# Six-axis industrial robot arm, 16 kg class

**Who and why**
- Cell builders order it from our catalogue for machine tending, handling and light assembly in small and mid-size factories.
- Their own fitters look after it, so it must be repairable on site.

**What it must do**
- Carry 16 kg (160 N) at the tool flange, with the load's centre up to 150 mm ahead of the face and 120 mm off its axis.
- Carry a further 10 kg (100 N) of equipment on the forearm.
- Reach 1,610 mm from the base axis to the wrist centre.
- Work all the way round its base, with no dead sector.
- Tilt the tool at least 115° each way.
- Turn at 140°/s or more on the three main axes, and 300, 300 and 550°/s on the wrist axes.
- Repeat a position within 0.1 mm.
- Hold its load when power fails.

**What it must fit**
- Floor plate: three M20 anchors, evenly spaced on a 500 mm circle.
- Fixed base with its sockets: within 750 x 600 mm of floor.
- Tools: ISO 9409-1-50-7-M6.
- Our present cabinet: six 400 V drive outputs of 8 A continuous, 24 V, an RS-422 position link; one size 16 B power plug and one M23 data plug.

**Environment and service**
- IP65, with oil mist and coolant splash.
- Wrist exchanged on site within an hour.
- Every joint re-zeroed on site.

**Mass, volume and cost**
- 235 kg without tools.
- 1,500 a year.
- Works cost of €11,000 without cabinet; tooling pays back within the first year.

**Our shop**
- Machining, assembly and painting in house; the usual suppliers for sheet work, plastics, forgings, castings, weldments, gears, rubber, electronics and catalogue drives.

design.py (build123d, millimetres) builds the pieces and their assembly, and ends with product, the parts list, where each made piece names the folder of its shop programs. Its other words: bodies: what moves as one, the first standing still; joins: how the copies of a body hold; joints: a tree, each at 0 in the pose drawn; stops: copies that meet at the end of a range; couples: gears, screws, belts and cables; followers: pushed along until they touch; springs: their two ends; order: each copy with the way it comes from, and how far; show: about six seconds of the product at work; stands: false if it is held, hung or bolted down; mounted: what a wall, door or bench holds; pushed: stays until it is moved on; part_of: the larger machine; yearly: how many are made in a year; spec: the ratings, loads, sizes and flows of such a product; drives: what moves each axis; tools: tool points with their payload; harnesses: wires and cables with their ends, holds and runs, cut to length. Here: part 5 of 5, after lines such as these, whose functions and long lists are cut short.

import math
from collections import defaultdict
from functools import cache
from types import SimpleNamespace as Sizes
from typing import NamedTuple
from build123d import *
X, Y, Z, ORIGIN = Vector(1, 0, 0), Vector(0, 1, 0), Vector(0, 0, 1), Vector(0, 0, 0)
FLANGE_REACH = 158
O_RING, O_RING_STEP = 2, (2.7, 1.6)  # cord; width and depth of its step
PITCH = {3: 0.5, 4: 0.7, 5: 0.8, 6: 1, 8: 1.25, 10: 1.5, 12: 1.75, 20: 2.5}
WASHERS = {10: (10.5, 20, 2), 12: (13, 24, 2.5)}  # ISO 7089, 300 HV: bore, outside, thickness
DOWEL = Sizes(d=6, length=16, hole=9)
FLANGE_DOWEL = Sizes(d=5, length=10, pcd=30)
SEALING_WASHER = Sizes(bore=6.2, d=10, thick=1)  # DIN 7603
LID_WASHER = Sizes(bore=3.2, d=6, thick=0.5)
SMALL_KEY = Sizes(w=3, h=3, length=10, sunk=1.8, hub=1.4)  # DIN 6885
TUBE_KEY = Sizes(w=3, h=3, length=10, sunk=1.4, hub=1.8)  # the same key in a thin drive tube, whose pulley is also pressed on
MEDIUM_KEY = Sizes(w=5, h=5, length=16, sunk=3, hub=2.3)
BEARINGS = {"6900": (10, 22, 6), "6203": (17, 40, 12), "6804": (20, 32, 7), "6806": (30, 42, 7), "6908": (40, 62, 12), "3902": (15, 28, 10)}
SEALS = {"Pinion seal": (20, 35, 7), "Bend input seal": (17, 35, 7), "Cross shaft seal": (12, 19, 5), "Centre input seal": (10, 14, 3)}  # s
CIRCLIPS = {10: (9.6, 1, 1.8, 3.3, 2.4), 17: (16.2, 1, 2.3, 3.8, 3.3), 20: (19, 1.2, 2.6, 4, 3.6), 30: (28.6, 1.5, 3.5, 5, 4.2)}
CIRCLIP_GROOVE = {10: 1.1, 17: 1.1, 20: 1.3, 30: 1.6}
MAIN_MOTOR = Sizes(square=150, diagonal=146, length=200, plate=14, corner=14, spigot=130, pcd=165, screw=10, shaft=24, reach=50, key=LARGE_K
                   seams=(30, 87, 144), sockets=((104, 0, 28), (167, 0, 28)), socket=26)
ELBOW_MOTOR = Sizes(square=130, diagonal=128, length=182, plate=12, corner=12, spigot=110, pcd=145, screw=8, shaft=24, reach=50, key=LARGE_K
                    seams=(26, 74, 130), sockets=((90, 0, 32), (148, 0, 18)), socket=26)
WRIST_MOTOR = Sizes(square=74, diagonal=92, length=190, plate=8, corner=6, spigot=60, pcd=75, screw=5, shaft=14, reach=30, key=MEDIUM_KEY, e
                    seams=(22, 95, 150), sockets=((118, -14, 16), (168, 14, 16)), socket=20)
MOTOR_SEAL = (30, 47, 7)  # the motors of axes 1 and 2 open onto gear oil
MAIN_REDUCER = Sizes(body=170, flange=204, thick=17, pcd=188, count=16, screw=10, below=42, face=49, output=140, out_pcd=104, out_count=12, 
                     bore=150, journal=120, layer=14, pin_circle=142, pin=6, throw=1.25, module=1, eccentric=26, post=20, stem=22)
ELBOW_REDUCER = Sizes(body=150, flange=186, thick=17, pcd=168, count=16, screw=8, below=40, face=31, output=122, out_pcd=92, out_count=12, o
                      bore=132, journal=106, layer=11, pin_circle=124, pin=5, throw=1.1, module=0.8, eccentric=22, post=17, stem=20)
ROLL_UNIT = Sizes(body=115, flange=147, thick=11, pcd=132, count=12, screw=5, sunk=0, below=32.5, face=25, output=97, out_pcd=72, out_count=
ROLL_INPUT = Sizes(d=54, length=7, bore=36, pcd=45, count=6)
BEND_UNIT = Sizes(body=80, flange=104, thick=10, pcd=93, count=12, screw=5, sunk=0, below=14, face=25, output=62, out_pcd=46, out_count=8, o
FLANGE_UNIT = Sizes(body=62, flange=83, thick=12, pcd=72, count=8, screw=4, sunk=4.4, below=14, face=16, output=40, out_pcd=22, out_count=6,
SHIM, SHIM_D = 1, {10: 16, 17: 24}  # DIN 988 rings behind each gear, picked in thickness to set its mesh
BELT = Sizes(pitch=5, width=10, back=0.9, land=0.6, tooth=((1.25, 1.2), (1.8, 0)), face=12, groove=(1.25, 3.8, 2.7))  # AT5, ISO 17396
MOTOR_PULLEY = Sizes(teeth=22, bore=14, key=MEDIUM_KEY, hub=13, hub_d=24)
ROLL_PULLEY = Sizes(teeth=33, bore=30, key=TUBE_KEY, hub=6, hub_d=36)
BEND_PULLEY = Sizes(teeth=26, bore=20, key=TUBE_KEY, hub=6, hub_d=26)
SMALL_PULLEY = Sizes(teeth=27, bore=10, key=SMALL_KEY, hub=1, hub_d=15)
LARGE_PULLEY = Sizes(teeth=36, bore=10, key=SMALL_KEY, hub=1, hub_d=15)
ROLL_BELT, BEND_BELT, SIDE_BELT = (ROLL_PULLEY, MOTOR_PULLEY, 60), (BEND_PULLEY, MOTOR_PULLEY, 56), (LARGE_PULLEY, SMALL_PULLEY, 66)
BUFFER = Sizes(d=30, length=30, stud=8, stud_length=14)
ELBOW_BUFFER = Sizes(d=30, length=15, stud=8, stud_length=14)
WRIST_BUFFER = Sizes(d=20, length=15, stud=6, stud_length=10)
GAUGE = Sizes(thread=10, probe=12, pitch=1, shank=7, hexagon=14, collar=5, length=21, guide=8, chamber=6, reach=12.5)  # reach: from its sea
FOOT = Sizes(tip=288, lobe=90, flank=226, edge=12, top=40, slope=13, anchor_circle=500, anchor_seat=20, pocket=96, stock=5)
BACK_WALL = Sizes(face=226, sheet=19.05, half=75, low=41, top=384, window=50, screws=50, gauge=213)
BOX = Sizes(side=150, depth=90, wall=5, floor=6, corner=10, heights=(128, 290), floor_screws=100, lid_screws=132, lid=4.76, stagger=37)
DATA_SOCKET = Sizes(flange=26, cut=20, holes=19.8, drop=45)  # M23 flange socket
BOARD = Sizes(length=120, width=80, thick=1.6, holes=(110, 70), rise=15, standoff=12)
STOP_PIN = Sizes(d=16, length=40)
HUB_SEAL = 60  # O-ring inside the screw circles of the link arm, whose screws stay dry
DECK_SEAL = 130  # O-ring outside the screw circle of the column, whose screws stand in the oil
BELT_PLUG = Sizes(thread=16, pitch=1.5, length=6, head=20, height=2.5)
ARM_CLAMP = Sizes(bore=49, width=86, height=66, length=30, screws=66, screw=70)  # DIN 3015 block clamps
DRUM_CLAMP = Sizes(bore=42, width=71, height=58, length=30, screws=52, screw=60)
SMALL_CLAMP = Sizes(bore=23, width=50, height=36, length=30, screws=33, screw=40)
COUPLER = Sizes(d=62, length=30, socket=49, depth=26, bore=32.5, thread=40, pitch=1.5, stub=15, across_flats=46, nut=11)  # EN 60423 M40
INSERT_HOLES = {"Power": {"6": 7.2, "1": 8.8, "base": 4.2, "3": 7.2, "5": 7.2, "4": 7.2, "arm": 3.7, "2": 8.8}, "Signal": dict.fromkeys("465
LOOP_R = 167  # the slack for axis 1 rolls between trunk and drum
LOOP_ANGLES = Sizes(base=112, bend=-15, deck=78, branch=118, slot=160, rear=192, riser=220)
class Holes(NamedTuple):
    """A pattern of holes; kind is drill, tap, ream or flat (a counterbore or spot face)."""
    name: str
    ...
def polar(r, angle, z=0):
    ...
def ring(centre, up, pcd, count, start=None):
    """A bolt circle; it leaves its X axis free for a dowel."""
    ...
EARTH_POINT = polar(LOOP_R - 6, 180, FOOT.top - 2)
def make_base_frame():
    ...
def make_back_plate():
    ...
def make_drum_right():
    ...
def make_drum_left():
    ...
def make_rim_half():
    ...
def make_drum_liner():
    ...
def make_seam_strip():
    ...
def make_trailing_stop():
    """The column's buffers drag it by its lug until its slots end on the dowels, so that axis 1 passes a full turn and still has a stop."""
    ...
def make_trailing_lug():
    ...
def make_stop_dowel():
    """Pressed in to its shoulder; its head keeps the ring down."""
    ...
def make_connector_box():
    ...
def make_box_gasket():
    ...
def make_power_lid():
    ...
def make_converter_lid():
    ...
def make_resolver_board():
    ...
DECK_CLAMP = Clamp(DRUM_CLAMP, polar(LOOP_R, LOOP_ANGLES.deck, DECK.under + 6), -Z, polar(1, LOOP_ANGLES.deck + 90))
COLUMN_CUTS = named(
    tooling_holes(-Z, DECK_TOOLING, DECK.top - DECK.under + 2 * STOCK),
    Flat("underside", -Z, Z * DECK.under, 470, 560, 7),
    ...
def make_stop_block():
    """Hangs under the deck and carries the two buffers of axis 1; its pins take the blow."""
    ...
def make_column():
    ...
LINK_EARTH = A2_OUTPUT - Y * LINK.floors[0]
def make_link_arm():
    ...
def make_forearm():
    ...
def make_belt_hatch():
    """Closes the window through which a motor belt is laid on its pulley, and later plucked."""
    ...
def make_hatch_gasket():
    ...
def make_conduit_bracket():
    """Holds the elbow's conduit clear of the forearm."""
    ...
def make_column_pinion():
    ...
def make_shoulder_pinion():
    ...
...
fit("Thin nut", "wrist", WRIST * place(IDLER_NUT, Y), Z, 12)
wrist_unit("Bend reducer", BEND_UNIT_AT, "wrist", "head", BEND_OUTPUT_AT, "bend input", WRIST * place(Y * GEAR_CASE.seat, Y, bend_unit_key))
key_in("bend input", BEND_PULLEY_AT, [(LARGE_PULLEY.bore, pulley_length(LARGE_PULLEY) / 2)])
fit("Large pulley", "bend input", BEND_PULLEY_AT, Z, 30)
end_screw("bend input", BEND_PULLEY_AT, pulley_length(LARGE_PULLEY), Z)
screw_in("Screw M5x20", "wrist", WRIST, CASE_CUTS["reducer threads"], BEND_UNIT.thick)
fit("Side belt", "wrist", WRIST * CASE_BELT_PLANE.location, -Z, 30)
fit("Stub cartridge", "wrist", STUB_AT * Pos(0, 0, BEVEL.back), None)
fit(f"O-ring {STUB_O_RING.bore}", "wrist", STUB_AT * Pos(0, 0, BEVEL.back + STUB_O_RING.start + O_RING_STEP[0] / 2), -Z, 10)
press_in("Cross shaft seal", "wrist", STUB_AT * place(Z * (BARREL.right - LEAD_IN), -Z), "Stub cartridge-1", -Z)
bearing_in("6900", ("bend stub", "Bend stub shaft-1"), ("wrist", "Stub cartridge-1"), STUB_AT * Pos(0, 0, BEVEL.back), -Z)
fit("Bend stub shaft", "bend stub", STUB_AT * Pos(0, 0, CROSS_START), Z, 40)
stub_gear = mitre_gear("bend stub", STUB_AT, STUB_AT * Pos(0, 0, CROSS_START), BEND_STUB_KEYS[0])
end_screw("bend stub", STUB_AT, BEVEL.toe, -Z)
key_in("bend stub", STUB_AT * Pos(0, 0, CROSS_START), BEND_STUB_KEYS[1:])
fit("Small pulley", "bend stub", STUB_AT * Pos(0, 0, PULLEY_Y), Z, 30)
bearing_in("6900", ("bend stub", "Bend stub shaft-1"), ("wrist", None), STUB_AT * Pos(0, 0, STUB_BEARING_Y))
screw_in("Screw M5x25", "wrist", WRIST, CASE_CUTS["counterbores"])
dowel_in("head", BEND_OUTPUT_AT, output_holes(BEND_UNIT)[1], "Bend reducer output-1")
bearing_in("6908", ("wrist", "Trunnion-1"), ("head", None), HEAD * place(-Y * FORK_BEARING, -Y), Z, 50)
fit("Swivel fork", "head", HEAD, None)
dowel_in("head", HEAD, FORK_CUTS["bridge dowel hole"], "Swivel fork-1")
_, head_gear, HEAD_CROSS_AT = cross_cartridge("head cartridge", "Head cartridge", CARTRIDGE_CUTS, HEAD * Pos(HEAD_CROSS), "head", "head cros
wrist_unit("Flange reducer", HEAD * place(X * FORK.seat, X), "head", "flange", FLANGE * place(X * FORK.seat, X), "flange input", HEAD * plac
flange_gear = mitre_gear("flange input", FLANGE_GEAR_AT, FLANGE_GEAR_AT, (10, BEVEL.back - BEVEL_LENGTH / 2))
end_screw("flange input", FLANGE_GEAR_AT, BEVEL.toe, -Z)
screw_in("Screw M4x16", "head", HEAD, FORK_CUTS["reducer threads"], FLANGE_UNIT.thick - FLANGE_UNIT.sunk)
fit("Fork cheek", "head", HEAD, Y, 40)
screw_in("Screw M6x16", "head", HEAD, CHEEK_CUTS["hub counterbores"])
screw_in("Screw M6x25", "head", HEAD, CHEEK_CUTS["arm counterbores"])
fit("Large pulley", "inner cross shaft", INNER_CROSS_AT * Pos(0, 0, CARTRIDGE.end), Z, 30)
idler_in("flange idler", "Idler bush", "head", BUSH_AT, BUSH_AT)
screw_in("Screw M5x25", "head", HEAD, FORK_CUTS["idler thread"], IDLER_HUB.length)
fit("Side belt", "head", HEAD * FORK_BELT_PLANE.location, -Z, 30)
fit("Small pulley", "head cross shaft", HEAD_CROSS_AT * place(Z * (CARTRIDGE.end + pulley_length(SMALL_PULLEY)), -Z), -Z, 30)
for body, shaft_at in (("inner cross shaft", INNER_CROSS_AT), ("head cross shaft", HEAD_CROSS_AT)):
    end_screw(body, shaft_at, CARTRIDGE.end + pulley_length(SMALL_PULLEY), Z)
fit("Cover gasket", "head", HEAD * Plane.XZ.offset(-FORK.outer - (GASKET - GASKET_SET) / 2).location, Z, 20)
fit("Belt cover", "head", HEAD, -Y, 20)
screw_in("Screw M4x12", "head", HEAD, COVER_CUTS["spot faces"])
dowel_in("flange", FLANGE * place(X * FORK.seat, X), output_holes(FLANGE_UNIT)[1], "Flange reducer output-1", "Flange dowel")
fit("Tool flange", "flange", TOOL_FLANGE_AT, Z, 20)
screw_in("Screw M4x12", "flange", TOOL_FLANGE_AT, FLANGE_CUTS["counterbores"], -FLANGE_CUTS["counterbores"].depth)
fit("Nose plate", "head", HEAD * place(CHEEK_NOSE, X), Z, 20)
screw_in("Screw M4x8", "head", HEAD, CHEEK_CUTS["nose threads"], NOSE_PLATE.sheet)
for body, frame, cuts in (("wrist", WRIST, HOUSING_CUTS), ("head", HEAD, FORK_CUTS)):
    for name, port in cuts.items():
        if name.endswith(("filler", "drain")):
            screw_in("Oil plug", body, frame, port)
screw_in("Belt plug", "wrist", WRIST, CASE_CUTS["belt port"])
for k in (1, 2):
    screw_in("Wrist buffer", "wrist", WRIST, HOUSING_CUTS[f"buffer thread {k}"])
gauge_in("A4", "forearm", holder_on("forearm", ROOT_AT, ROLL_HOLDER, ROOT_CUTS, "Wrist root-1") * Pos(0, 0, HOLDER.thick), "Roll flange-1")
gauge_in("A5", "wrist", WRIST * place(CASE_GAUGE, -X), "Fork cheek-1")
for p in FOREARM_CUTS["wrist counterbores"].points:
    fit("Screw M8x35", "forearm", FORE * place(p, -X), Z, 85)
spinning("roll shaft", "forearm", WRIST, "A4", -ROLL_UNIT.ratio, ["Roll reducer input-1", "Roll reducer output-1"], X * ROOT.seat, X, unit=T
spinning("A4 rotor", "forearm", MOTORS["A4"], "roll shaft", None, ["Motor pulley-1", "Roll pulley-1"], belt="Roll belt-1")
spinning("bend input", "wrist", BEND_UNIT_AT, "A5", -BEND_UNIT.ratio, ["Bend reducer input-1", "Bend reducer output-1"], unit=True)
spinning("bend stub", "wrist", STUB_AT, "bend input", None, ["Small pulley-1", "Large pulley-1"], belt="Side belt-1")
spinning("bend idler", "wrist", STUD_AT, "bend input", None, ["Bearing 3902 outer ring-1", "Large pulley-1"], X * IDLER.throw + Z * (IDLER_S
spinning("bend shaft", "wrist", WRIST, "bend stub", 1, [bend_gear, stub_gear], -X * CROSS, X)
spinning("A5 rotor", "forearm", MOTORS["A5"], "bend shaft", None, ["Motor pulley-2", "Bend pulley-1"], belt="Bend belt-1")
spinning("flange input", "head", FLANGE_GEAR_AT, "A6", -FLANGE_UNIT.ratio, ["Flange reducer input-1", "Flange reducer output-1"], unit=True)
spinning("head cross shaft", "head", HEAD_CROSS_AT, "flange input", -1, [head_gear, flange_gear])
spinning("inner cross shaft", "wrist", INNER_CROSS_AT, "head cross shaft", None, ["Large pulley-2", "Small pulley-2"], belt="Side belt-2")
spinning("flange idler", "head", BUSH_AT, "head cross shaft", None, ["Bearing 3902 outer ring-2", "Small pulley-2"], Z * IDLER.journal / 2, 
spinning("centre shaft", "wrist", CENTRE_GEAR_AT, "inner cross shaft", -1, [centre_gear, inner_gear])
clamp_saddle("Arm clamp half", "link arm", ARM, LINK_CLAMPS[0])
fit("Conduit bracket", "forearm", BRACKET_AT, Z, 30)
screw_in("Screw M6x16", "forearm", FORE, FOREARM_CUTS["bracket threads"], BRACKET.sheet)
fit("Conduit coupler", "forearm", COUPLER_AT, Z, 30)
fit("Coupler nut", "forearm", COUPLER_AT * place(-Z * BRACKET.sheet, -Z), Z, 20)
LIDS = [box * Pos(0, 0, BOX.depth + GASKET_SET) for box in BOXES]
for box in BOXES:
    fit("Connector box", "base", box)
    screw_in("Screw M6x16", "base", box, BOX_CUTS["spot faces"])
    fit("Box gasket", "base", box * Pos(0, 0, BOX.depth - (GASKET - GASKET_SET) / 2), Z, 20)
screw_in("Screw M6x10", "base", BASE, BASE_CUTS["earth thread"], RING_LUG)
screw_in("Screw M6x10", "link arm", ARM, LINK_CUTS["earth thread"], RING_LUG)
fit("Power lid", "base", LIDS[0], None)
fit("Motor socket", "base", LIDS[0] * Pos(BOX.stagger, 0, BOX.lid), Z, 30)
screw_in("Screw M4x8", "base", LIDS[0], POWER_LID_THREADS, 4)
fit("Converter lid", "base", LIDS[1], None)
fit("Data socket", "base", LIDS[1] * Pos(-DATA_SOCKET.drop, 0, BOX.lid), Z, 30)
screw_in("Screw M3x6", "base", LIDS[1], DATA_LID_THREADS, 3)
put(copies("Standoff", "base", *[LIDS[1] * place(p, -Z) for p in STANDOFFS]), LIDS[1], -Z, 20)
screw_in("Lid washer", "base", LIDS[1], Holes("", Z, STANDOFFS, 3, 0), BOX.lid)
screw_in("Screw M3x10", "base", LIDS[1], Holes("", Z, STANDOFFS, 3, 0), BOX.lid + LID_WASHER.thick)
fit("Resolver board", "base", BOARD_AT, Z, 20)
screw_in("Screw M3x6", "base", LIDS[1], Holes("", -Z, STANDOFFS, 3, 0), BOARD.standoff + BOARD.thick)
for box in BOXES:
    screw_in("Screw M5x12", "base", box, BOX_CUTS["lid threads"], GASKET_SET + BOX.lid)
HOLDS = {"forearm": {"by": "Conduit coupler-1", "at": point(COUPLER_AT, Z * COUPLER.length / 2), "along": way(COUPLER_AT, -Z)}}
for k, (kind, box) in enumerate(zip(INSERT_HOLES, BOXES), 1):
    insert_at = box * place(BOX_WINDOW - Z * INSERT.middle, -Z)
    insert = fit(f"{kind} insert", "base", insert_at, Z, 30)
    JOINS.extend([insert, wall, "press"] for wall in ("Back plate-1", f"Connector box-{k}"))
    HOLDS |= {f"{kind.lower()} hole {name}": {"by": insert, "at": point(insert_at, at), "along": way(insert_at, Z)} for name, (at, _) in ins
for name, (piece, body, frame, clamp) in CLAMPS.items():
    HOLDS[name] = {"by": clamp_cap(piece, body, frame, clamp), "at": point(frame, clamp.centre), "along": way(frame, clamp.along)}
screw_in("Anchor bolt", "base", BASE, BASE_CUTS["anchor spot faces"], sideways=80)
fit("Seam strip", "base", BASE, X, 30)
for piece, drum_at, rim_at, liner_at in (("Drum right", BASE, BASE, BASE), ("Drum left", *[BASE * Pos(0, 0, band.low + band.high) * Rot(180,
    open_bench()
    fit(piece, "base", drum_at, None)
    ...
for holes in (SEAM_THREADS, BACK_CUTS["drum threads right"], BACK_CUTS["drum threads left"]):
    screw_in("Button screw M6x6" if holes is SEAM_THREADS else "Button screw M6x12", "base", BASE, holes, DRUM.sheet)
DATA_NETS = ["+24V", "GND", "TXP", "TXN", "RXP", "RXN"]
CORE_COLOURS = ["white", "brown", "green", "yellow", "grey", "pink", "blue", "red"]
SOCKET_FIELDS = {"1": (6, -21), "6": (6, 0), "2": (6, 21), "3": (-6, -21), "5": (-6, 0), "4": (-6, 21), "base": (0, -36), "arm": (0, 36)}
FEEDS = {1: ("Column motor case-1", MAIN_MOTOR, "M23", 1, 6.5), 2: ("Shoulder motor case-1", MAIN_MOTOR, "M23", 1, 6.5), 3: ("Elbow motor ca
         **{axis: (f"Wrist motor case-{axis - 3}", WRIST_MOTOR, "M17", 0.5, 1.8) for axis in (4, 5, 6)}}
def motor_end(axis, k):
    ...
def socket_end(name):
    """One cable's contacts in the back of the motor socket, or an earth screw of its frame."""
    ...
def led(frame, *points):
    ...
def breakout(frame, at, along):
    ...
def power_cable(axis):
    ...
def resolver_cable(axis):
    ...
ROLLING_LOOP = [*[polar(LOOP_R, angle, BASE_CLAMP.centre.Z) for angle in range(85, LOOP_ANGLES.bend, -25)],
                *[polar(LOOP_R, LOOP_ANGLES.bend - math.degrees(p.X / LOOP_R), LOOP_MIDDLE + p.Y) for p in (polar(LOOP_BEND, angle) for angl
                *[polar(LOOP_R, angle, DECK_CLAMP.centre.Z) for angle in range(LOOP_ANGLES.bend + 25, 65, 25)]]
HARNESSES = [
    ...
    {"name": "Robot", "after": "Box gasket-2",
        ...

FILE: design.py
     "ends": {**{f"power {name}": socket_end(name) for name in SOCKET_FIELDS},
              "earth": {"on": "Base frame-1", "by": "ring M6", "at": point(BASE, EARTH_POINT), "out": way(BASE, -Y), "row": way(BASE, Z)},
              "arm earth": {"on": "Link arm-1", "by": "ring M6", "at": point(ARM, LINK_EARTH), "out": way(ARM, Z), "row": way(ARM, -Y)},
              **{f"board {axis}": {"board": "Resolver board-1", "ref": f"J{axis}", "keyed": "axis tag"} for axis in FEEDS},
              **{f"{name} {axis}": motor_end(axis, k) for axis in FEEDS for k, name in enumerate(("motor", "resolver"))}},
     "holds": {**{name: hold if name == "forearm" else {**hold, "after": hold["by"]} for name, hold in HOLDS.items()},
               "signals": breakout(BASE, polar(162, 175, 190), Vector(0.1, 0.45, -1)),
               "floor": breakout(BASE, polar(LOOP_R, 136, 92), polar(1, 46, -0.35)),
               "branch": breakout(COLUMN, polar(LOOP_R, 91, DECK_CLAMP.centre.Z), polar(1, 181))},
     "runs": [*[[f"board {axis}", 125, f"signal hole {axis}", length, "signals"] for axis, length in zip(FEEDS, (90, 105, 85, 110, 100, 105))],
              {"via": ["signals", 160, *led(BASE, polar(165, 158, 132)), "floor"], "cover": "braid"},
              *[[f"power {name}", 145, f"power hole {name}", length, *led(BASE, (-178, 14, 94), (-156, 62, 102)), "floor"] for name, length in zip([*FEEDS, "arm"], (175, 170, 180, 170, 175, 182, 170))],
              ["power base", 145, "power hole base", 150, *led(BASE, (-185, -25, 88), (-168, -55, 68), (-162, -50, 48)), "earth"],
              {"via": ["floor", 73, "base"], "cover": "sleeve"},
              {"via": ["base", 1120, *led(BASE, *ROLLING_LOOP), "deck"], "cover": "conduit 32"},
              {"via": ["deck", 38, "branch"], "cover": "sleeve"},
              ["branch", 286, *led(COLUMN, (-80, 156, 402), (-98, 152, 490)), "motor 1"],
              ["branch", 336, *led(COLUMN, (-80, 156, 402), (-100, 158, 550)), "resolver 1"],
              ["branch", 450, *led(COLUMN, (-80, 156, 402), (-60, 165, 480), (50, 162, 535)), "motor 2"],
              ["branch", 445, *led(COLUMN, (-80, 156, 402), (-55, 172, 462), (60, 200, 520)), "resolver 2"],
              {"via": ["branch", 338, *led(COLUMN, polar(LOOP_R, 120, 358), polar(LOOP_R, 142, 366), polar(LOOP_R + 4, LOOP_ANGLES.slot, 406), polar(182, 176, 432)), "rear", 104, "riser"], "cover": "sleeve"},
              {"via": ["riser", 680, *led(COLUMN, (0, -195, 448), (160, -207, 450), (262, -210, 520), (268, -210, 630)), "shoulder"], "cover": "conduit 37"},
              ["shoulder", 195, *led(ARM, (50, -185, 12), (22, -150, 42), (0, -128, 40)), "arm earth"],
              {"via": ["shoulder", 335, *led(ARM, (190, -228, -10), (275, -250, 25)), "elbow"], "cover": "sleeve"},
              {"via": ["elbow", 1130, *led(ARM, (335, -175, 245), (470, -160, 320), (640, -195, 225), (685, -222, 40), (640, -196, -145), (592, -120, -258)), "forearm"], "cover": "conduit 37"},
              {"via": ["forearm", 268, *led(FORE, (284, 40, 130), (225, 72, 98)), "side"], "cover": "conduit 24"},
              {"via": ["side", 242, *led(FORE, (50, 68, 84), (-30, 68, 98)), "motors"], "cover": "grey conduit 24"},
              ["motors", 326, *led(FORE, (-160, 92, -18), (-178, 165, -45), (-158, 204, -24)), "motor 3"],
              ["motors", 446, *led(FORE, (-138, 100, -10), (-118, 200, -30), (-100, 300, -2), (-78, 330, 32)), "resolver 3"],
              ["motors", 246, *led(FORE, (-122, 68, -20), (-120, 62, -90)), "motor 4"],
              ["motors", 238, *led(FORE, (-145, 66, -20), (-172, 60, -80)), "resolver 4"],
              ["motors", 116, *led(FORE, (-150, 62, 22)), "motor 5"],
              ["motors", 182, *led(FORE, (-145, 74, 26), (-200, 62, 56)), "resolver 5"],
              ["motors", 208, *led(FORE, (-180, 60, -28)), "motor 6"],
              ["motors", 240, *led(FORE, (-190, 66, -10)), "resolver 6"]],
     "wires": [["PE", "power base.1", "earth.1", "4 mm2 green-yellow"], ["PE", "power arm.1", "arm earth.1", "2.5 mm2 flex green-yellow"]],
     "cables": [cable(axis) for axis in FEEDS for cable in (power_cable, resolver_cable)]},

    {"name": "Data", "after": "Resolver board-1",
     "ends": {"board": {"board": "Resolver board-1", "ref": "J7"},
              "socket": {"on": "Data socket-1", "by": "solder", "at": point(LIDS[1], Vector(-DATA_SOCKET.drop, 0, BOX.lid - 10)), "out": way(LIDS[1], -Z), "row": way(LIDS[1], Y), "pitch": 2.5}},
     "runs": [{"via": ["board", 160, *led(LIDS[1], (25, 52, -50), (-20, 48, -48), (-45, 20, -35)), "socket"], "cover": "twisted"}],
     "wires": [[net, f"board.{pin}", f"socket.{pin}", f"AWG24 {colour}", 0.3 if pin < 3 else 0.03]
               for pin, (net, colour) in enumerate(zip(DATA_NETS, ["red", "black", *CORE_COLOURS]), 1)]}]


# ================================================================ product
ORANGE, DARK = "#f2701d paint", "#3c3d3f paint"
# The A356 castings are heat-treated to T6 within their foundry step, and 42CrMo4 is bought hardened and tempered
MADE = {
    ("ductile iron", ORANGE): ["Base frame"],
    ("aluminium A356", ORANGE): ["Column", "Link arm", "Forearm", "Wrist root", "Roll flange", "Wrist housing", "Bend gear case", "Swivel fork", "Fork cheek", "Belt cover"],
    ("aluminium A356", DARK): ["Connector box"],
    ("mild steel S235", DARK): ["Conduit bracket"],
    ("PET", "#3c3d3f plastic"): ["Drum liner"],
    ("aluminium 5052-H32", ORANGE): ["Rim half", "Belt hatch"],
    ("aluminium 5052-H32", "aluminium"): ["Nose plate"],
    ("aluminium 5052-H32", DARK): ["Drum right", "Drum left", "Back plate", "Power lid", "Converter lid"],
    ("structural steel S355", "zinc steel"): ["Seam strip", "Trailing stop", "Trailing lug", "Stop block", "Gauge holder"],
    ("case-hardening steel 16MnCr5", "steel"): ["Column pinion", "Shoulder pinion", "Elbow pinion"],
    ("alloy steel 42CrMo4", "steel"): ["Roll shaft", "Bend shaft", "Centre shaft", "Roll hub", "Bend input shaft", "Centre input shaft", "Bend stub shaft", "Cross shaft", "Stop dowel"],
    ("steel C45", "steel"): ["Motor coupling", "Trunnion", "Stub cartridge", "Idler stud", "Idler bush"],
    ("alloy steel 42CrMo4", "#6f7072 steel"): ["Tool flange"],
    ("aluminium 6061-T6", "aluminium"): ["Bearing sleeve", "Head cartridge"],
    ("stainless steel 303", "stainless steel"): ["Gauge cartridge", "Gauge pin"],
    ("stainless steel 304", "stainless steel"): ["Gauge spring"],
    ("rubber NBR", "#9fd0b8 rubber"): ["Box gasket", "Hatch gasket", "Cover gasket"],
    ("FR4", "green"): ["Resolver board"]}


def thread(d, start, end, male=False, pitch=None):
    return {"male": male, "d": d, "pitch": pitch or PITCH[d], "from": list(start), "to": list(end)}


def tapped(holes):
    return [thread(holes.d, p, p - holes.up * holes.depth, pitch=holes.pitch) for p in holes.points]


def bought(name, grams, finish="steel", material="steel", **more):
    return {"bought": name, "grams": grams, "finish": finish, "material": material, **more}


def motor_pieces(cases, name, motor, sold_as, brake, grams):
    sold_as += f", 400 V, 4500 rpm at most, with 24 V spring brake of {brake} N m, resolver and temperature sensor"
    seal = {f"{name} seal": bought(sold_as, 12, "black rubber", "rubber FKM")} if motor is MAIN_MOTOR else {}
    return {**seal, **{case: bought(sold_as, round(0.68 * grams), "#2e2f31 paint") for case in cases},
            f"{name} rotor": bought(sold_as, round(0.22 * grams), threads=[thread(motor.end, Z * motor.reach, Z * (motor.reach - 3.5 * motor.end))]),
            f"{name} brake": bought(sold_as, round(0.08 * grams), "blackened steel"), f"{name} resolver": bought(sold_as, round(0.02 * grams), "copper")}


def reducer_pieces(name, unit, sold_as, grams):
    return {f"{name} case": bought(sold_as, round(0.33 * grams), ORANGE), f"{name} carrier": bought(sold_as, round(0.36 * grams), threads=tapped(output_holes(unit)[0])),
            f"{name} bearing": bought(sold_as, round(0.04 * grams), "chrome"), f"{name} seal": bought(sold_as, round(0.004 * grams), "black rubber", "rubber FKM"),
            f"{name} crank": bought(sold_as, round(0.028 * grams)), f"{name} disc": bought(sold_as, round(0.085 * grams), "blackened steel")}


def unit_pieces(name, unit, sold_as, grams, finish):
    if unit is ROLL_UNIT:
        threads = tapped(Holes("", -Z, ring(-Z * (unit.below + ROLL_INPUT.length), Z, ROLL_INPUT.pcd, ROLL_INPUT.count), 4, 6.5))
    else:
        threads = [thread(4, Z * (0.5 - sum(input_collar(unit))), Z * (10 - sum(input_collar(unit))))]
    return {f"{name} case": bought(sold_as, round(0.6 * grams), finish), f"{name} output": bought(sold_as, round(0.26 * grams), threads=tapped(output_holes(unit)[0])),
            f"{name} input": bought(sold_as, round(0.14 * grams), threads=threads)}


PULLEYS = {"Motor pulley": (MOTOR_PULLEY, 95), "Roll pulley": (ROLL_PULLEY, 135), "Bend pulley": (BEND_PULLEY, 60), "Small pulley": (SMALL_PULLEY, 105), "Large pulley": (LARGE_PULLEY, 190)}
PIECES = {
    **{name: {"folder": name.lower().replace(" ", "_"), "material": material, "finish": finish} for (material, finish), names in MADE.items() for name in names},
    **motor_pieces(["Column motor case", "Shoulder motor case"], "Main motor", MAIN_MOTOR, "AC servo motor 2.9 kW, 10.5 N m at 2600 rpm, 6.5 A, oil-tight flange with shaft seal", 22, 14500),
    **motor_pieces(["Elbow motor case"], "Elbow motor", ELBOW_MOTOR, "AC servo motor 1.5 kW, 5.5 N m at 2600 rpm, 3.6 A", 9, 8500),
    **motor_pieces(["Wrist motor case"], "Wrist motor", WRIST_MOTOR, "AC servo motor 0.6 kW, 1.9 N m at 3000 rpm, 1.8 A, slotted flange", 4, 3000),
    **reducer_pieces("Main reducer", MAIN_REDUCER, "two-stage cycloidal reducer size 125, 125 to 1, 1225 N m", 13900),
    **reducer_pieces("Elbow reducer", ELBOW_REDUCER, "two-stage cycloidal reducer size 60, 125 to 1, 600 N m", 8900),
    **unit_pieces("Roll reducer", ROLL_UNIT, "strain wave reducer, piloted hollow unit 32, 50 to 1, 76 N m, bore 36", 4300, "blackened steel"),
    **unit_pieces("Bend reducer", BEND_UNIT, "compact cycloidal reducer size 80 with crossed roller output, 35 to 1, 78 N m", 1600, "blackened steel"),
    **unit_pieces("Flange reducer", FLANGE_UNIT, "compact cycloidal reducer size 60 with crossed roller output, 35 to 1, 37 N m", 800, ORANGE),
    **{name: bought(f"steel timing pulley AT5, {p.teeth} teeth, one flange, finished to order: bore {p.bore} {'N6' if p.key is TUBE_KEY else 'H7'}, keyway {p.key.w} P9 x {p.key.hub}", grams) for name, (p, grams) in PULLEYS.items()},
    **{name: bought(f"high-load timing belt AT5, 10 wide, endless, {belt[2] * BELT.pitch} long, {belt[2]} teeth", 8, "#b9b8a8 rubber", "rubber", flexible=True)
       for name, belt in (("Roll belt", ROLL_BELT), ("Bend belt", BEND_BELT), ("Side belt", SIDE_BELT))},
    **{f"Bevel gear {bore}": bought(f"hardened and lapped mitre gear, module 1.5, 24 teeth, finished to order: bore {bore}, keyway 3 P9", grams) for bore, grams in ((10, 60), (17, 45))},
    **{f"Bearing {size} {part} ring": {"bought": f"BEARING {size}"} for size in ("6900", "6203", "6804") for part in ("inner", "outer")},
    **{f"Bearing {size} {part} ring": bought("sealed ball bearing {} x {} x {}".format(*BEARINGS[size]), grams * share) for size, grams in (("6806", 9), ("6908", 37), ("3902", 8)) for part, share in (("inner", 1), ("outer", 2))},
    **{name: {"bought": f"{standard} {name.split()[-1]}", "finish": "blackened steel" if standard == "ISO4762" else "zinc steel"}
       for name in PLACES for start, standard in (("Screw", "ISO4762"), ("Button screw", "ISO7380")) if name.startswith(start)},
    **{f"End screw M{d}x{length}": bought(f"socket screw M{d}x{length} with captive large washer and locking patch DIN 267-28", 3, threads=[thread(d, ORIGIN, Z * (1 - length), True)]) for d, length in ((4, 8), (5, 12))},
    **{f"O-ring {bore}": {"bought": f"ORING {bore}x{O_RING}", "material": "rubber NBR"} for bore in (MAIN_REDUCER.body, ELBOW_REDUCER.body, MAIN_MOTOR.spigot, ELBOW_MOTOR.spigot, HUB_SEAL, DECK_SEAL, STUB_O_RING.bore)},
    **{f"Circlip {d}": bought(f"shaft circlip DIN 471 {d} x {thick}, groove {groove} x {CIRCLIP_GROOVE[d]}", round(d * d / 300, 1), "blackened spring steel", "spring steel")
       for d, (groove, thick, *_) in CIRCLIPS.items()},
    **{f"{name} clamp half": bought(f"block clamp half DIN 3015, bore {size.bore}", grams, "black plastic", "PA6") for name, size, grams in (("Arm", ARM_CLAMP, 45), ("Drum", DRUM_CLAMP, 38), ("Small", SMALL_CLAMP, 18))},
    **{f"{kind} insert": bought(f"slit multi-hole cable grommet, conductive EPDM, window {BACK_WALL.window}, {len(holes)} cables", 25, "black rubber", "rubber EPDM") for kind, holes in INSERT_HOLES.items()},
    **{f"Washer M{d}": {"bought": f"ISO7089 M{d}", "finish": "blackened steel"} for d in WASHERS},
    **{f"Shim {bore}": bought(f"shim ring DIN 988 {bore}x{d}x{SHIM}", bore / 10) for bore, d in SHIM_D.items()},
    **{name: bought("shaft seal {}x{}x{}, FKM".format(*size), round(size[1] * size[2] / 32), "black rubber", "rubber FKM") for name, size in SEALS.items()},
    **{name: bought(f"polyurethane stop buffer {size.d}x{size.length} with M{size.stud} stud", grams, "#58595b rubber", "rubber", threads=[thread(size.stud, ORIGIN, -Z * size.stud_length, True)])
       for name, size, grams in (("Buffer", BUFFER, 40), ("Elbow buffer", ELBOW_BUFFER, 70), ("Wrist buffer", WRIST_BUFFER, 12))},
    "Key 3x3": bought("parallel key DIN 6885 A 3x3x10", 0.7), "Key 5x5": bought("parallel key DIN 6885 A 5x5x16", 3),
    "Set screw": {"bought": "ISO4026 M5x6"}, "Anchor bolt": bought("floor anchor bolt M20 with hexagon head", 120, "blackened steel", hosted=True, threads=[thread(20, ORIGIN, -Z * FOOT.anchor_seat, True)]), "Dowel": {"bought": "ISO2338 6x16"},
    "Blanking screw": {"bought": "ISO4026 M12x12", "finish": "zinc steel"}, "Stop pin": {"bought": "ISO2338 16x40"}, "Thin nut": {"bought": "ISO4035 M6"}, "Gauge clip": {"bought": "DIN6799 3.2"},
    "Gauge cap": bought("protective screw cap M12x1", 2, "#8b8d8f plastic", "PA6", threads=[thread(GAUGE.probe, ORIGIN, Z * (GAUGE_BODY.outside[-1][1] + 0.5), pitch=GAUGE.pitch)]),
    "Flange dowel": bought("hardened dowel pin DIN 6325 5x10", 1.5),
    "Lid washer": bought("copper sealing washer 3.2x6x0.5", 0.1, "copper", "copper"),
    "Sealing washer": bought("copper washer DIN 7603 A 6x10x1", 0.4, "copper", "copper"),
    "Steady bush": bought("PTFE-lined plain bush ISO 3547 10x12x10", 2.4),
    "Conduit strap": bought("two-lug steel pipe strap, bore 49, 20 x 2", 50, "zinc steel"),
    "P-clip": bought("rubber-lined steel P-clip DIN 3016, bore 32, 15 wide", 22, "black rubber"),
    "Conduit coupler": bought("reducing bulkhead coupler for corrugated conduit, 49 to 32, M40x1.5", 50, "black plastic", "PA6",
                              threads=[thread(COUPLER.thread, ORIGIN, -Z * COUPLER.stub, True, COUPLER.pitch)]),
    "Coupler nut": bought("lock nut M40x1.5, nickel-plated brass", 52, "nickel", "brass", threads=[thread(COUPLER.thread, ORIGIN, Z * COUPLER.nut, pitch=COUPLER.pitch)]),
    "Oil plug": bought("taper screw plug DIN 906 M10x1", 4, "zinc steel", threads=[thread(10, ORIGIN, -Z * 8, True, 1)]),
    "Belt plug": bought("blind plug M16x1.5 with sealing head, EN 60423", 2, "black plastic", "PA6", threads=[thread(BELT_PLUG.thread, ORIGIN, -Z * BELT_PLUG.length, True, BELT_PLUG.pitch)]),
    "End cap": bought("sealing end cap 40x7, NBR on steel", 12, "black rubber", "rubber NBR"),
    "Standoff": bought("hexagon standoff M3x12, tapped through", 2, "brass", "brass", threads=[thread(3, ORIGIN, Z * BOARD.standoff)]),
    "Motor socket": bought("heavy-duty bulkhead socket size 16 B, 40 crimp contacts, 500 V 16 A", 300, "grey paint", "aluminium"),
    "Data socket": bought("M23 flange socket, 6 contacts", 45, "nickel", "brass")}
for name, cuts in (("Column", COLUMN_CUTS), ("Gauge holder", HOLDER_CUTS), ("Bend gear case", CASE_CUTS)):
    PIECES[name]["threads"] = tapped(cuts["gauge thread"])
PIECES["Gauge cartridge"]["threads"] = [thread(GAUGE.thread, ORIGIN, Z * GAUGE_BODY.grooves[0][1], True, GAUGE.pitch)]

# Motor torque x ratio x efficiency, and no more than the reducer bears: case, rotor, rated and peak N m, degrees a second
DRIVES = {"A1": ("Column motor case-1", "Main motor rotor-1", 1100, 2800, 156), "A2": ("Shoulder motor case-1", "Main motor rotor-2", 1100, 2800, 156),
          "A3": ("Elbow motor case-1", "Elbow motor rotor-1", 580, 1500, 156), "A4": ("Wrist motor case-1", "Wrist motor rotor-1", 76, 216, 330),
          "A5": ("Wrist motor case-2", "Wrist motor rotor-2", 78, 150, 330), "A6": ("Wrist motor case-3", "Wrist motor rotor-3", 33, 70, 615)}

if __name__ == "__main__":
    assembly = Compound(children=[
        *[at * piece for piece in [make_base_frame()] for at in PLACES["Base frame"]],  # Base frame
        *[at * piece for piece in [make_column()] for at in PLACES["Column"]],  # Column
        *[at * piece for piece in [make_link_arm()] for at in PLACES["Link arm"]],  # Link arm
        *[at * piece for piece in [make_forearm()] for at in PLACES["Forearm"]],  # Forearm
        *[at * piece for piece in [make_wrist_root()] for at in PLACES["Wrist root"]],  # Wrist root
        *[at * piece for piece in [make_roll_flange()] for at in PLACES["Roll flange"]],  # Roll flange
        *[at * piece for piece in [make_wrist_housing()] for at in PLACES["Wrist housing"]],  # Wrist housing
        *[at * piece for piece in [make_bend_gear_case()] for at in PLACES["Bend gear case"]],  # Bend gear case
        *[at * piece for piece in [make_swivel_fork()] for at in PLACES["Swivel fork"]],  # Swivel fork
        *[at * piece for piece in [make_fork_cheek()] for at in PLACES["Fork cheek"]],  # Fork cheek
        *[at * piece for piece in [make_belt_cover()] for at in PLACES["Belt cover"]],  # Belt cover
        *[at * piece for piece in [make_connector_box()] for at in PLACES["Connector box"]],  # Connector box
        *[at * piece for piece in [make_drum_right()] for at in PLACES["Drum right"]],  # Drum right
        *[at * piece for piece in [make_drum_left()] for at in PLACES["Drum left"]],  # Drum left
        *[at * piece for piece in [make_rim_half()] for at in PLACES["Rim half"]],  # Rim half
        *[at * piece for piece in [make_back_plate()] for at in PLACES["Back plate"]],  # Back plate
        *[at * piece for piece in [make_power_lid()] for at in PLACES["Power lid"]],  # Power lid
        *[at * piece for piece in [make_converter_lid()] for at in PLACES["Converter lid"]],  # Converter lid
        *[at * piece for piece in [make_seam_strip()] for at in PLACES["Seam strip"]],  # Seam strip
        *[at * piece for piece in [make_drum_liner()] for at in PLACES["Drum liner"]],  # Drum liner
        *[at * piece for piece in [make_conduit_bracket()] for at in PLACES["Conduit bracket"]],  # Conduit bracket
        *[at * piece for piece in [make_trailing_stop()] for at in PLACES["Trailing stop"]],  # Trailing stop
        *[at * piece for piece in [make_trailing_lug()] for at in PLACES["Trailing lug"]],  # Trailing lug
        *[at * piece for piece in [make_stop_block()] for at in PLACES["Stop block"]],  # Stop block
        *[at * piece for piece in [make_column_pinion()] for at in PLACES["Column pinion"]],  # Column pinion
        *[at * piece for piece in [make_shoulder_pinion()] for at in PLACES["Shoulder pinion"]],  # Shoulder pinion
        *[at * piece for piece in [make_elbow_pinion()] for at in PLACES["Elbow pinion"]],  # Elbow pinion
        *[at * piece for piece in [make_roll_shaft()] for at in PLACES["Roll shaft"]],  # Roll shaft
        *[at * piece for piece in [make_bend_shaft()] for at in PLACES["Bend shaft"]],  # Bend shaft
        *[at * piece for piece in [make_centre_shaft()] for at in PLACES["Centre shaft"]],  # Centre shaft
        *[at * piece for piece in [make_roll_hub()] for at in PLACES["Roll hub"]],  # Roll hub
        *[at * piece for piece in [make_bend_input_shaft()] for at in PLACES["Bend input shaft"]],  # Bend input shaft
        *[at * piece for piece in [make_centre_input_shaft()] for at in PLACES["Centre input shaft"]],  # Centre input shaft
        *[at * piece for piece in [make_bend_stub_shaft()] for at in PLACES["Bend stub shaft"]],  # Bend stub shaft
        *[at * piece for piece in [make_cross_shaft()] for at in PLACES["Cross shaft"]],  # Cross shaft
        *[at * piece for piece in [make_motor_coupling()] for at in PLACES["Motor coupling"]],  # Motor coupling
        *[at * piece for piece in [make_trunnion()] for at in PLACES["Trunnion"]],  # Trunnion
        *[at * piece for piece in [make_tool_flange()] for at in PLACES["Tool flange"]],  # Tool flange
        *[at * piece for piece in [make_bearing_sleeve()] for at in PLACES["Bearing sleeve"]],  # Bearing sleeve
        *[at * piece for piece in [make_head_cartridge()] for at in PLACES["Head cartridge"]],  # Head cartridge
        *[at * piece for piece in [make_stub_cartridge()] for at in PLACES["Stub cartridge"]],  # Stub cartridge
        *[at * piece for piece in [make_idler_stud()] for at in PLACES["Idler stud"]],  # Idler stud
        *[at * piece for piece in [make_idler_bush()] for at in PLACES["Idler bush"]],  # Idler bush
        *[at * piece for piece in [make_stop_dowel()] for at in PLACES["Stop dowel"]],  # Stop dowel
        *[at * piece for piece in [make_gauge_cartridge()] for at in PLACES["Gauge cartridge"]],  # Gauge cartridge
        *[at * piece for piece in [make_gauge_pin()] for at in PLACES["Gauge pin"]],  # Gauge pin
        *[at * piece for piece in [make_gauge_spring()] for at in PLACES["Gauge spring"]],  # Gauge spring

        *[at * piece for piece in [make_gauge_holder()] for at in PLACES["Gauge holder"]],  # Gauge holder
        *[at * piece for piece in [make_belt_hatch()] for at in PLACES["Belt hatch"]],  # Belt hatch
        *[at * piece for piece in [make_nose_plate()] for at in PLACES["Nose plate"]],  # Nose plate
        *[at * piece for piece in [make_box_gasket()] for at in PLACES["Box gasket"]],  # Box gasket
        *[at * piece for piece in [make_hatch_gasket()] for at in PLACES["Hatch gasket"]],  # Hatch gasket
        *[at * piece for piece in [make_cover_gasket()] for at in PLACES["Cover gasket"]],  # Cover gasket
        *[at * piece for piece in [make_resolver_board()] for at in PLACES["Resolver board"]],  # Resolver board
        *[at * piece for piece in [make_motor_case(MAIN_MOTOR, SWINGS["A1"])] for at in PLACES["Column motor case"]],  # Column motor case
        *[at * piece for piece in [make_motor_case(MAIN_MOTOR, SWINGS["A2"])] for at in PLACES["Shoulder motor case"]],  # Shoulder motor case
        *[at * piece for piece in [make_motor_rotor(MAIN_MOTOR)] for at in PLACES["Main motor rotor"]],  # Main motor rotor
        *[at * piece for piece in [make_motor_brake(MAIN_MOTOR)] for at in PLACES["Main motor brake"]],  # Main motor brake
        *[at * piece for piece in [make_motor_resolver(MAIN_MOTOR)] for at in PLACES["Main motor resolver"]],  # Main motor resolver
        *[at * piece for piece in [make_lip_seal(*MOTOR_SEAL)] for at in PLACES["Main motor seal"]],  # Main motor seal
        *[at * piece for piece in [make_motor_case(ELBOW_MOTOR, SWINGS["A3"])] for at in PLACES["Elbow motor case"]],  # Elbow motor case
        *[at * piece for piece in [make_motor_rotor(ELBOW_MOTOR)] for at in PLACES["Elbow motor rotor"]],  # Elbow motor rotor
        *[at * piece for piece in [make_motor_brake(ELBOW_MOTOR)] for at in PLACES["Elbow motor brake"]],  # Elbow motor brake
        *[at * piece for piece in [make_motor_resolver(ELBOW_MOTOR)] for at in PLACES["Elbow motor resolver"]],  # Elbow motor resolver
        *[at * piece for piece in [make_motor_case(WRIST_MOTOR, SWINGS["A4"])] for at in PLACES["Wrist motor case"]],  # Wrist motor case
        *[at * piece for piece in [make_motor_rotor(WRIST_MOTOR)] for at in PLACES["Wrist motor rotor"]],  # Wrist motor rotor
        *[at * piece for piece in [make_motor_brake(WRIST_MOTOR)] for at in PLACES["Wrist motor brake"]],  # Wrist motor brake
        *[at * piece for piece in [make_motor_resolver(WRIST_MOTOR)] for at in PLACES["Wrist motor resolver"]],  # Wrist motor resolver
        *[at * piece for piece in [make_reducer_case(MAIN_REDUCER)] for at in PLACES["Main reducer case"]],  # Main reducer case
        *[at * piece for piece in [make_reducer_carrier(MAIN_REDUCER)] for at in PLACES["Main reducer carrier"]],  # Main reducer carrier
        *[at * piece for piece in [make_main_bearing(MAIN_REDUCER)] for at in PLACES["Main reducer bearing"]],  # Main reducer bearing
        *[at * piece for piece in [make_lip_seal(MAIN_REDUCER.output, MAIN_REDUCER.bore, 8)] for at in PLACES["Main reducer seal"]],  # Main reducer seal
        *[at * piece for piece in [make_reducer_crank(MAIN_REDUCER)] for at in PLACES["Main reducer crank"]],  # Main reducer crank
        *[at * piece for piece in [make_cycloid_disc(MAIN_REDUCER)] for at in PLACES["Main reducer disc"]],  # Main reducer disc
        *[at * piece for piece in [make_reducer_case(ELBOW_REDUCER)] for at in PLACES["Elbow reducer case"]],  # Elbow reducer case
        *[at * piece for piece in [make_reducer_carrier(ELBOW_REDUCER)] for at in PLACES["Elbow reducer carrier"]],  # Elbow reducer carrier
        *[at * piece for piece in [make_main_bearing(ELBOW_REDUCER)] for at in PLACES["Elbow reducer bearing"]],  # Elbow reducer bearing
        *[at * piece for piece in [make_lip_seal(ELBOW_REDUCER.output, ELBOW_REDUCER.bore, 8)] for at in PLACES["Elbow reducer seal"]],  # Elbow reducer seal
        *[at * piece for piece in [make_reducer_crank(ELBOW_REDUCER)] for at in PLACES["Elbow reducer crank"]],  # Elbow reducer crank
        *[at * piece for piece in [make_cycloid_disc(ELBOW_REDUCER)] for at in PLACES["Elbow reducer disc"]],  # Elbow reducer disc
        *[at * piece for piece in [make_unit_case(ROLL_UNIT)] for at in PLACES["Roll reducer case"]],  # Roll reducer case
        *[at * piece for piece in [make_unit_output(ROLL_UNIT)] for at in PLACES["Roll reducer output"]],  # Roll reducer output
        *[at * piece for piece in [make_unit_input(ROLL_UNIT)] for at in PLACES["Roll reducer input"]],  # Roll reducer input
        *[at * piece for piece in [make_unit_case(BEND_UNIT)] for at in PLACES["Bend reducer case"]],  # Bend reducer case
        *[at * piece for piece in [make_unit_output(BEND_UNIT)] for at in PLACES["Bend reducer output"]],  # Bend reducer output
        *[at * piece for piece in [make_unit_input(BEND_UNIT)] for at in PLACES["Bend reducer input"]],  # Bend reducer input
        *[at * piece for piece in [make_unit_case(FLANGE_UNIT)] for at in PLACES["Flange reducer case"]],  # Flange reducer case
        *[at * piece for piece in [make_unit_output(FLANGE_UNIT)] for at in PLACES["Flange reducer output"]],  # Flange reducer output
        *[at * piece for piece in [make_unit_input(FLANGE_UNIT)] for at in PLACES["Flange reducer input"]],  # Flange reducer input
        *[at * piece for piece in [make_pulley(MOTOR_PULLEY)] for at in PLACES["Motor pulley"]],  # Motor pulley
        *[at * piece for piece in [make_pulley(ROLL_PULLEY)] for at in PLACES["Roll pulley"]],  # Roll pulley
        *[at * piece for piece in [make_pulley(BEND_PULLEY)] for at in PLACES["Bend pulley"]],  # Bend pulley
        *[at * piece for piece in [make_pulley(SMALL_PULLEY)] for at in PLACES["Small pulley"]],  # Small pulley
        *[at * piece for piece in [make_pulley(LARGE_PULLEY)] for at in PLACES["Large pulley"]],  # Large pulley
        *[at * piece for piece in [make_belt(ROLL_BELT)] for at in PLACES["Roll belt"]],  # Roll belt
        *[at * piece for piece in [make_belt(BEND_BELT)] for at in PLACES["Bend belt"]],  # Bend belt
        *[at * piece for piece in [make_belt(SIDE_BELT)] for at in PLACES["Side belt"]],  # Side belt
        *[at * piece for piece in [make_bevel_gear(10)] for at in PLACES["Bevel gear 10"]],  # Bevel gear 10
        *[at * piece for piece in [make_bevel_gear(17)] for at in PLACES["Bevel gear 17"]],  # Bevel gear 17
        *[at * piece for piece in [make_inner_ring(*BEARINGS["6900"])] for at in PLACES["Bearing 6900 inner ring"]],  # Bearing 6900 inner ring
        *[at * piece for piece in [make_outer_ring(*BEARINGS["6900"])] for at in PLACES["Bearing 6900 outer ring"]],  # Bearing 6900 outer ring
        *[at * piece for piece in [make_inner_ring(*BEARINGS["6203"])] for at in PLACES["Bearing 6203 inner ring"]],  # Bearing 6203 inner ring
        *[at * piece for piece in [make_outer_ring(*BEARINGS["6203"])] for at in PLACES["Bearing 6203 outer ring"]],  # Bearing 6203 outer ring
        *[at * piece for piece in [make_inner_ring(*BEARINGS["6804"])] for at in PLACES["Bearing 6804 inner ring"]],  # Bearing 6804 inner ring
        *[at * piece for piece in [make_outer_ring(*BEARINGS["6804"])] for at in PLACES["Bearing 6804 outer ring"]],  # Bearing 6804 outer ring
        *[at * piece for piece in [make_inner_ring(*BEARINGS["6806"])] for at in PLACES["Bearing 6806 inner ring"]],  # Bearing 6806 inner ring
        *[at * piece for piece in [make_outer_ring(*BEARINGS["6806"])] for at in PLACES["Bearing 6806 outer ring"]],  # Bearing 6806 outer ring
        *[at * piece for piece in [make_inner_ring(*BEARINGS["6908"])] for at in PLACES["Bearing 6908 inner ring"]],  # Bearing 6908 inner ring
        *[at * piece for piece in [make_outer_ring(*BEARINGS["6908"])] for at in PLACES["Bearing 6908 outer ring"]],  # Bearing 6908 outer ring
        *[at * piece for piece in [make_inner_ring(*BEARINGS["3902"])] for at in PLACES["Bearing 3902 inner ring"]],  # Bearing 3902 inner ring
        *[at * piece for piece in [make_outer_ring(*BEARINGS["3902"])] for at in PLACES["Bearing 3902 outer ring"]],  # Bearing 3902 outer ring
        *[at * piece for piece in [make_cap_screw(8, 45)] for at in PLACES["Screw M8x45"]],  # Screw M8x45
        *[at * piece for piece in [make_cap_screw(10, 35)] for at in PLACES["Screw M10x35"]],  # Screw M10x35
        *[at * piece for piece in [make_cap_screw(12, 40)] for at in PLACES["Screw M12x40"]],  # Screw M12x40
        *[at * piece for piece in [make_cap_screw(6, 55)] for at in PLACES["Screw M6x55"]],  # Screw M6x55
        *[at * piece for piece in [make_cap_screw(10, 30)] for at in PLACES["Screw M10x30"]],  # Screw M10x30
        *[at * piece for piece in [make_cap_screw(6, 90)] for at in PLACES["Screw M6x90"]],  # Screw M6x90
        *[at * piece for piece in [make_cap_screw(5, 16)] for at in PLACES["Screw M5x16"]],  # Screw M5x16
        *[at * piece for piece in [make_cap_screw(8, 30)] for at in PLACES["Screw M8x30"]],  # Screw M8x30
        *[at * piece for piece in [make_cap_screw(6, 110)] for at in PLACES["Screw M6x110"]],  # Screw M6x110
        *[at * piece for piece in [make_cap_screw(8, 25)] for at in PLACES["Screw M8x25"]],  # Screw M8x25
        *[at * piece for piece in [make_cap_screw(4, 12)] for at in PLACES["Screw M4x12"]],  # Screw M4x12
        *[at * piece for piece in [make_cap_screw(5, 20)] for at in PLACES["Screw M5x20"]],  # Screw M5x20
        *[at * piece for piece in [make_cap_screw(5, 25)] for at in PLACES["Screw M5x25"]],  # Screw M5x25
        *[at * piece for piece in [make_cap_screw(4, 10)] for at in PLACES["Screw M4x10"]],  # Screw M4x10
        *[at * piece for piece in [make_cap_screw(4, 16)] for at in PLACES["Screw M4x16"]],  # Screw M4x16
        *[at * piece for piece in [make_cap_screw(6, 16)] for at in PLACES["Screw M6x16"]],  # Screw M6x16
        *[at * piece for piece in [make_cap_screw(6, 25)] for at in PLACES["Screw M6x25"]],  # Screw M6x25
        *[at * piece for piece in [make_cap_screw(6, 10)] for at in PLACES["Screw M6x10"]],  # Screw M6x10
        *[at * piece for piece in [make_cap_screw(4, 8)] for at in PLACES["Screw M4x8"]],  # Screw M4x8
        *[at * piece for piece in [make_cap_screw(3, 6)] for at in PLACES["Screw M3x6"]],  # Screw M3x6
        *[at * piece for piece in [make_cap_screw(3, 10)] for at in PLACES["Screw M3x10"]],  # Screw M3x10
        *[at * piece for piece in [make_cap_screw(8, 35)] for at in PLACES["Screw M8x35"]],  # Screw M8x35
        *[at * piece for piece in [make_cap_screw(8, 12)] for at in PLACES["Screw M8x12"]],  # Screw M8x12
        *[at * piece for piece in [make_cap_screw(10, 40)] for at in PLACES["Screw M10x40"]],  # Screw M10x40
        *[at * piece for piece in [make_cap_screw(5, 12)] for at in PLACES["Screw M5x12"]],  # Screw M5x12
        *[at * piece for piece in [make_cap_screw(6, 60)] for at in PLACES["Screw M6x60"]],  # Screw M6x60
        *[at * piece for piece in [make_cap_screw(6, 40)] for at in PLACES["Screw M6x40"]],  # Screw M6x40
        *[at * piece for piece in [make_cap_screw(6, 70)] for at in PLACES["Screw M6x70"]],  # Screw M6x70
        *[at * piece for piece in [make_button_screw(6, 12)] for at in PLACES["Button screw M6x12"]],  # Button screw M6x12
        *[at * piece for piece in [make_button_screw(4, 6)] for at in PLACES["Button screw M4x6"]],  # Button screw M4x6
        *[at * piece for piece in [make_button_screw(4, 12)] for at in PLACES["Button screw M4x12"]],  # Button screw M4x12
        *[at * piece for piece in [make_button_screw(6, 6)] for at in PLACES["Button screw M6x6"]],  # Button screw M6x6
        *[at * piece for piece in [make_cap_screw(4, 8, washer=12)] for at in PLACES["End screw M4x8"]],  # End screw M4x8
        *[at * piece for piece in [make_cap_screw(5, 12, washer=19)] for at in PLACES["End screw M5x12"]],  # End screw M5x12
        *[at * piece for piece in [make_o_ring(170)] for at in PLACES["O-ring 170"]],  # O-ring 170
        *[at * piece for piece in [make_o_ring(150)] for at in PLACES["O-ring 150"]],  # O-ring 150
        *[at * piece for piece in [make_o_ring(130)] for at in PLACES["O-ring 130"]],  # O-ring 130
        *[at * piece for piece in [make_o_ring(110)] for at in PLACES["O-ring 110"]],  # O-ring 110
        *[at * piece for piece in [make_o_ring(60)] for at in PLACES["O-ring 60"]],  # O-ring 60
        *[at * piece for piece in [make_o_ring(36)] for at in PLACES["O-ring 36"]],  # O-ring 36
        *[at * piece for piece in [make_circlip(10)] for at in PLACES["Circlip 10"]],  # Circlip 10
        *[at * piece for piece in [make_circlip(17)] for at in PLACES["Circlip 17"]],  # Circlip 17
        *[at * piece for piece in [make_circlip(20)] for at in PLACES["Circlip 20"]],  # Circlip 20
        *[at * piece for piece in [make_circlip(30)] for at in PLACES["Circlip 30"]],  # Circlip 30
        *[at * piece for piece in [make_clamp_half(ARM_CLAMP)] for at in PLACES["Arm clamp half"]],  # Arm clamp half
        *[at * piece for piece in [make_clamp_half(DRUM_CLAMP)] for at in PLACES["Drum clamp half"]],  # Drum clamp half
        *[at * piece for piece in [make_clamp_half(SMALL_CLAMP)] for at in PLACES["Small clamp half"]],  # Small clamp half
        *[at * piece for piece in [make_cable_insert("Power")] for at in PLACES["Power insert"]],  # Power insert
        *[at * piece for piece in [make_cable_insert("Signal")] for at in PLACES["Signal insert"]],  # Signal insert
        *[at * piece for piece in [make_key(SMALL_KEY)] for at in PLACES["Key 3x3"]],  # Key 3x3
        *[at * piece for piece in [make_key(MEDIUM_KEY)] for at in PLACES["Key 5x5"]],  # Key 5x5
        *[at * piece for piece in [make_set_screw(5, 6)] for at in PLACES["Set screw"]],  # Set screw
        *[at * piece for piece in [make_set_screw(12, 12)] for at in PLACES["Blanking screw"]],  # Blanking screw
        *[at * piece for piece in [make_anchor_bolt()] for at in PLACES["Anchor bolt"]],  # Anchor bolt
        *[at * piece for piece in [make_pin(DOWEL.d, DOWEL.length)] for at in PLACES["Dowel"]],  # Dowel
        *[at * piece for piece in [make_pin(STOP_PIN.d, STOP_PIN.length)] for at in PLACES["Stop pin"]],  # Stop pin
        *[at * piece for piece in [make_pin(FLANGE_DOWEL.d, FLANGE_DOWEL.length)] for at in PLACES["Flange dowel"]],  # Flange dowel
        *[at * piece for piece in [make_washer(*WASHERS[10])] for at in PLACES["Washer M10"]],  # Washer M10
        *[at * piece for piece in [make_washer(*WASHERS[12])] for at in PLACES["Washer M12"]],  # Washer M12
        *[at * piece for piece in [make_shim(10)] for at in PLACES["Shim 10"]],  # Shim 10
        *[at * piece for piece in [make_shim(17)] for at in PLACES["Shim 17"]],  # Shim 17
        *[at * piece for piece in [make_thin_nut()] for at in PLACES["Thin nut"]],  # Thin nut
        *[at * piece for piece in [make_gauge_clip()] for at in PLACES["Gauge clip"]],  # Gauge clip
        *[at * piece for piece in [make_gauge_cap()] for at in PLACES["Gauge cap"]],  # Gauge cap
        *[at * piece for piece in [make_sealing_washer(SEALING_WASHER)] for at in PLACES["Sealing washer"]],  # Sealing washer
        *[at * piece for piece in [make_sealing_washer(LID_WASHER)] for at in PLACES["Lid washer"]],  # Lid washer
        *[at * piece for piece in [make_steady_bush()] for at in PLACES["Steady bush"]],  # Steady bush
        *[at * piece for piece in [make_conduit_strap()] for at in PLACES["Conduit strap"]],  # Conduit strap
        *[at * piece for piece in [make_p_clip()] for at in PLACES["P-clip"]],  # P-clip
        *[at * piece for piece in [make_conduit_coupler()] for at in PLACES["Conduit coupler"]],  # Conduit coupler
        *[at * piece for piece in [make_coupler_nut()] for at in PLACES["Coupler nut"]],  # Coupler nut
        *[at * piece for piece in [make_oil_plug()] for at in PLACES["Oil plug"]],  # Oil plug
        *[at * piece for piece in [make_belt_plug()] for at in PLACES["Belt plug"]],  # Belt plug
        *[at * piece for piece in [make_buffer(BUFFER)] for at in PLACES["Buffer"]],  # Buffer
        *[at * piece for piece in [make_buffer(ELBOW_BUFFER)] for at in PLACES["Elbow buffer"]],  # Elbow buffer
        *[at * piece for piece in [make_buffer(WRIST_BUFFER)] for at in PLACES["Wrist buffer"]],  # Wrist buffer
        *[at * piece for piece in [make_shaft_seal(*SEALS["Pinion seal"])] for at in PLACES["Pinion seal"]],  # Pinion seal
        *[at * piece for piece in [make_shaft_seal(*SEALS["Bend input seal"])] for at in PLACES["Bend input seal"]],  # Bend input seal
        *[at * piece for piece in [make_shaft_seal(*SEALS["Cross shaft seal"])] for at in PLACES["Cross shaft seal"]],  # Cross shaft seal
        *[at * piece for piece in [make_shaft_seal(*SEALS["Centre input seal"])] for at in PLACES["Centre input seal"]],  # Centre input seal
        *[at * piece for piece in [make_end_cap()] for at in PLACES["End cap"]],  # End cap
        *[at * piece for piece in [make_standoff()] for at in PLACES["Standoff"]],  # Standoff
        *[at * piece for piece in [make_motor_socket()] for at in PLACES["Motor socket"]],  # Motor socket
        *[at * piece for piece in [make_data_socket()] for at in PLACES["Data socket"]],  # Data socket
    ])

product = {
    "name": "Six-axis industrial robot, 16 kg, 1610 mm",
    "yearly": 1500,
    "pieces": PIECES,
    "bodies": dict(BODIES),
    "joins": JOINS,
    "joints": JOINTS,
    "couples": COUPLES,
    "stops": STOPS,
    "springs": SPRINGS,
    "followers": [{"joint": "trailing stop", "between": ["Trailing lug-1", "Buffer-1", "Buffer-2"], "pushed": True}],
    # The motor of axis 6 turns with axis 5 as well as with axis 4
    "drives": [{"joint": axis, "by": [case, rotor], "rated": rated, "peak": peak, "speed": speed, "brake": True, **({"with": "A4"} if axis in ("A5", "A6") else {})}
               for axis, (case, rotor, rated, peak, speed) in DRIVES.items()],
    "tools": [{"on": "Tool flange-1", "at": point(FLANGE, X * FLANGE_REACH), "payload_kg": 16}],
    "harnesses": HARNESSES,
    "order": ORDER,
    "stands": False,
    "mounted": ["Base frame-1"],
    "part_of": "robot cell with its floor plate and controller",
    "spec": {"grams": 235000, "volts": 400, "ip": 65, "mates": [["Tool flange-1", "PCD 50"], ["Base frame-1", "PCD 500"]],
             "loads": [{"on": "Tool flange-1", "newtons": 160}, {"on": "Forearm-1", "newtons": 100}]},
    "show": [{"move": {"A1": -70, "A2": 40, "A3": -45, "A5": 95}, "seconds": 1.4},
             {"move": {"A1": -20, "A2": -10, "A3": -70, "A4": 90, "A5": 20, "A6": 120}, "seconds": 1.3},
             {"move": {"A1": 120, "A2": 50, "A3": -65, "A4": 180, "A5": -15, "A6": -240}, "seconds": 1.9},
             {"move": {"A1": 0, "A2": 0, "A3": 0, "A4": 0, "A5": 0, "A6": 0}, "seconds": 1.6}],
}
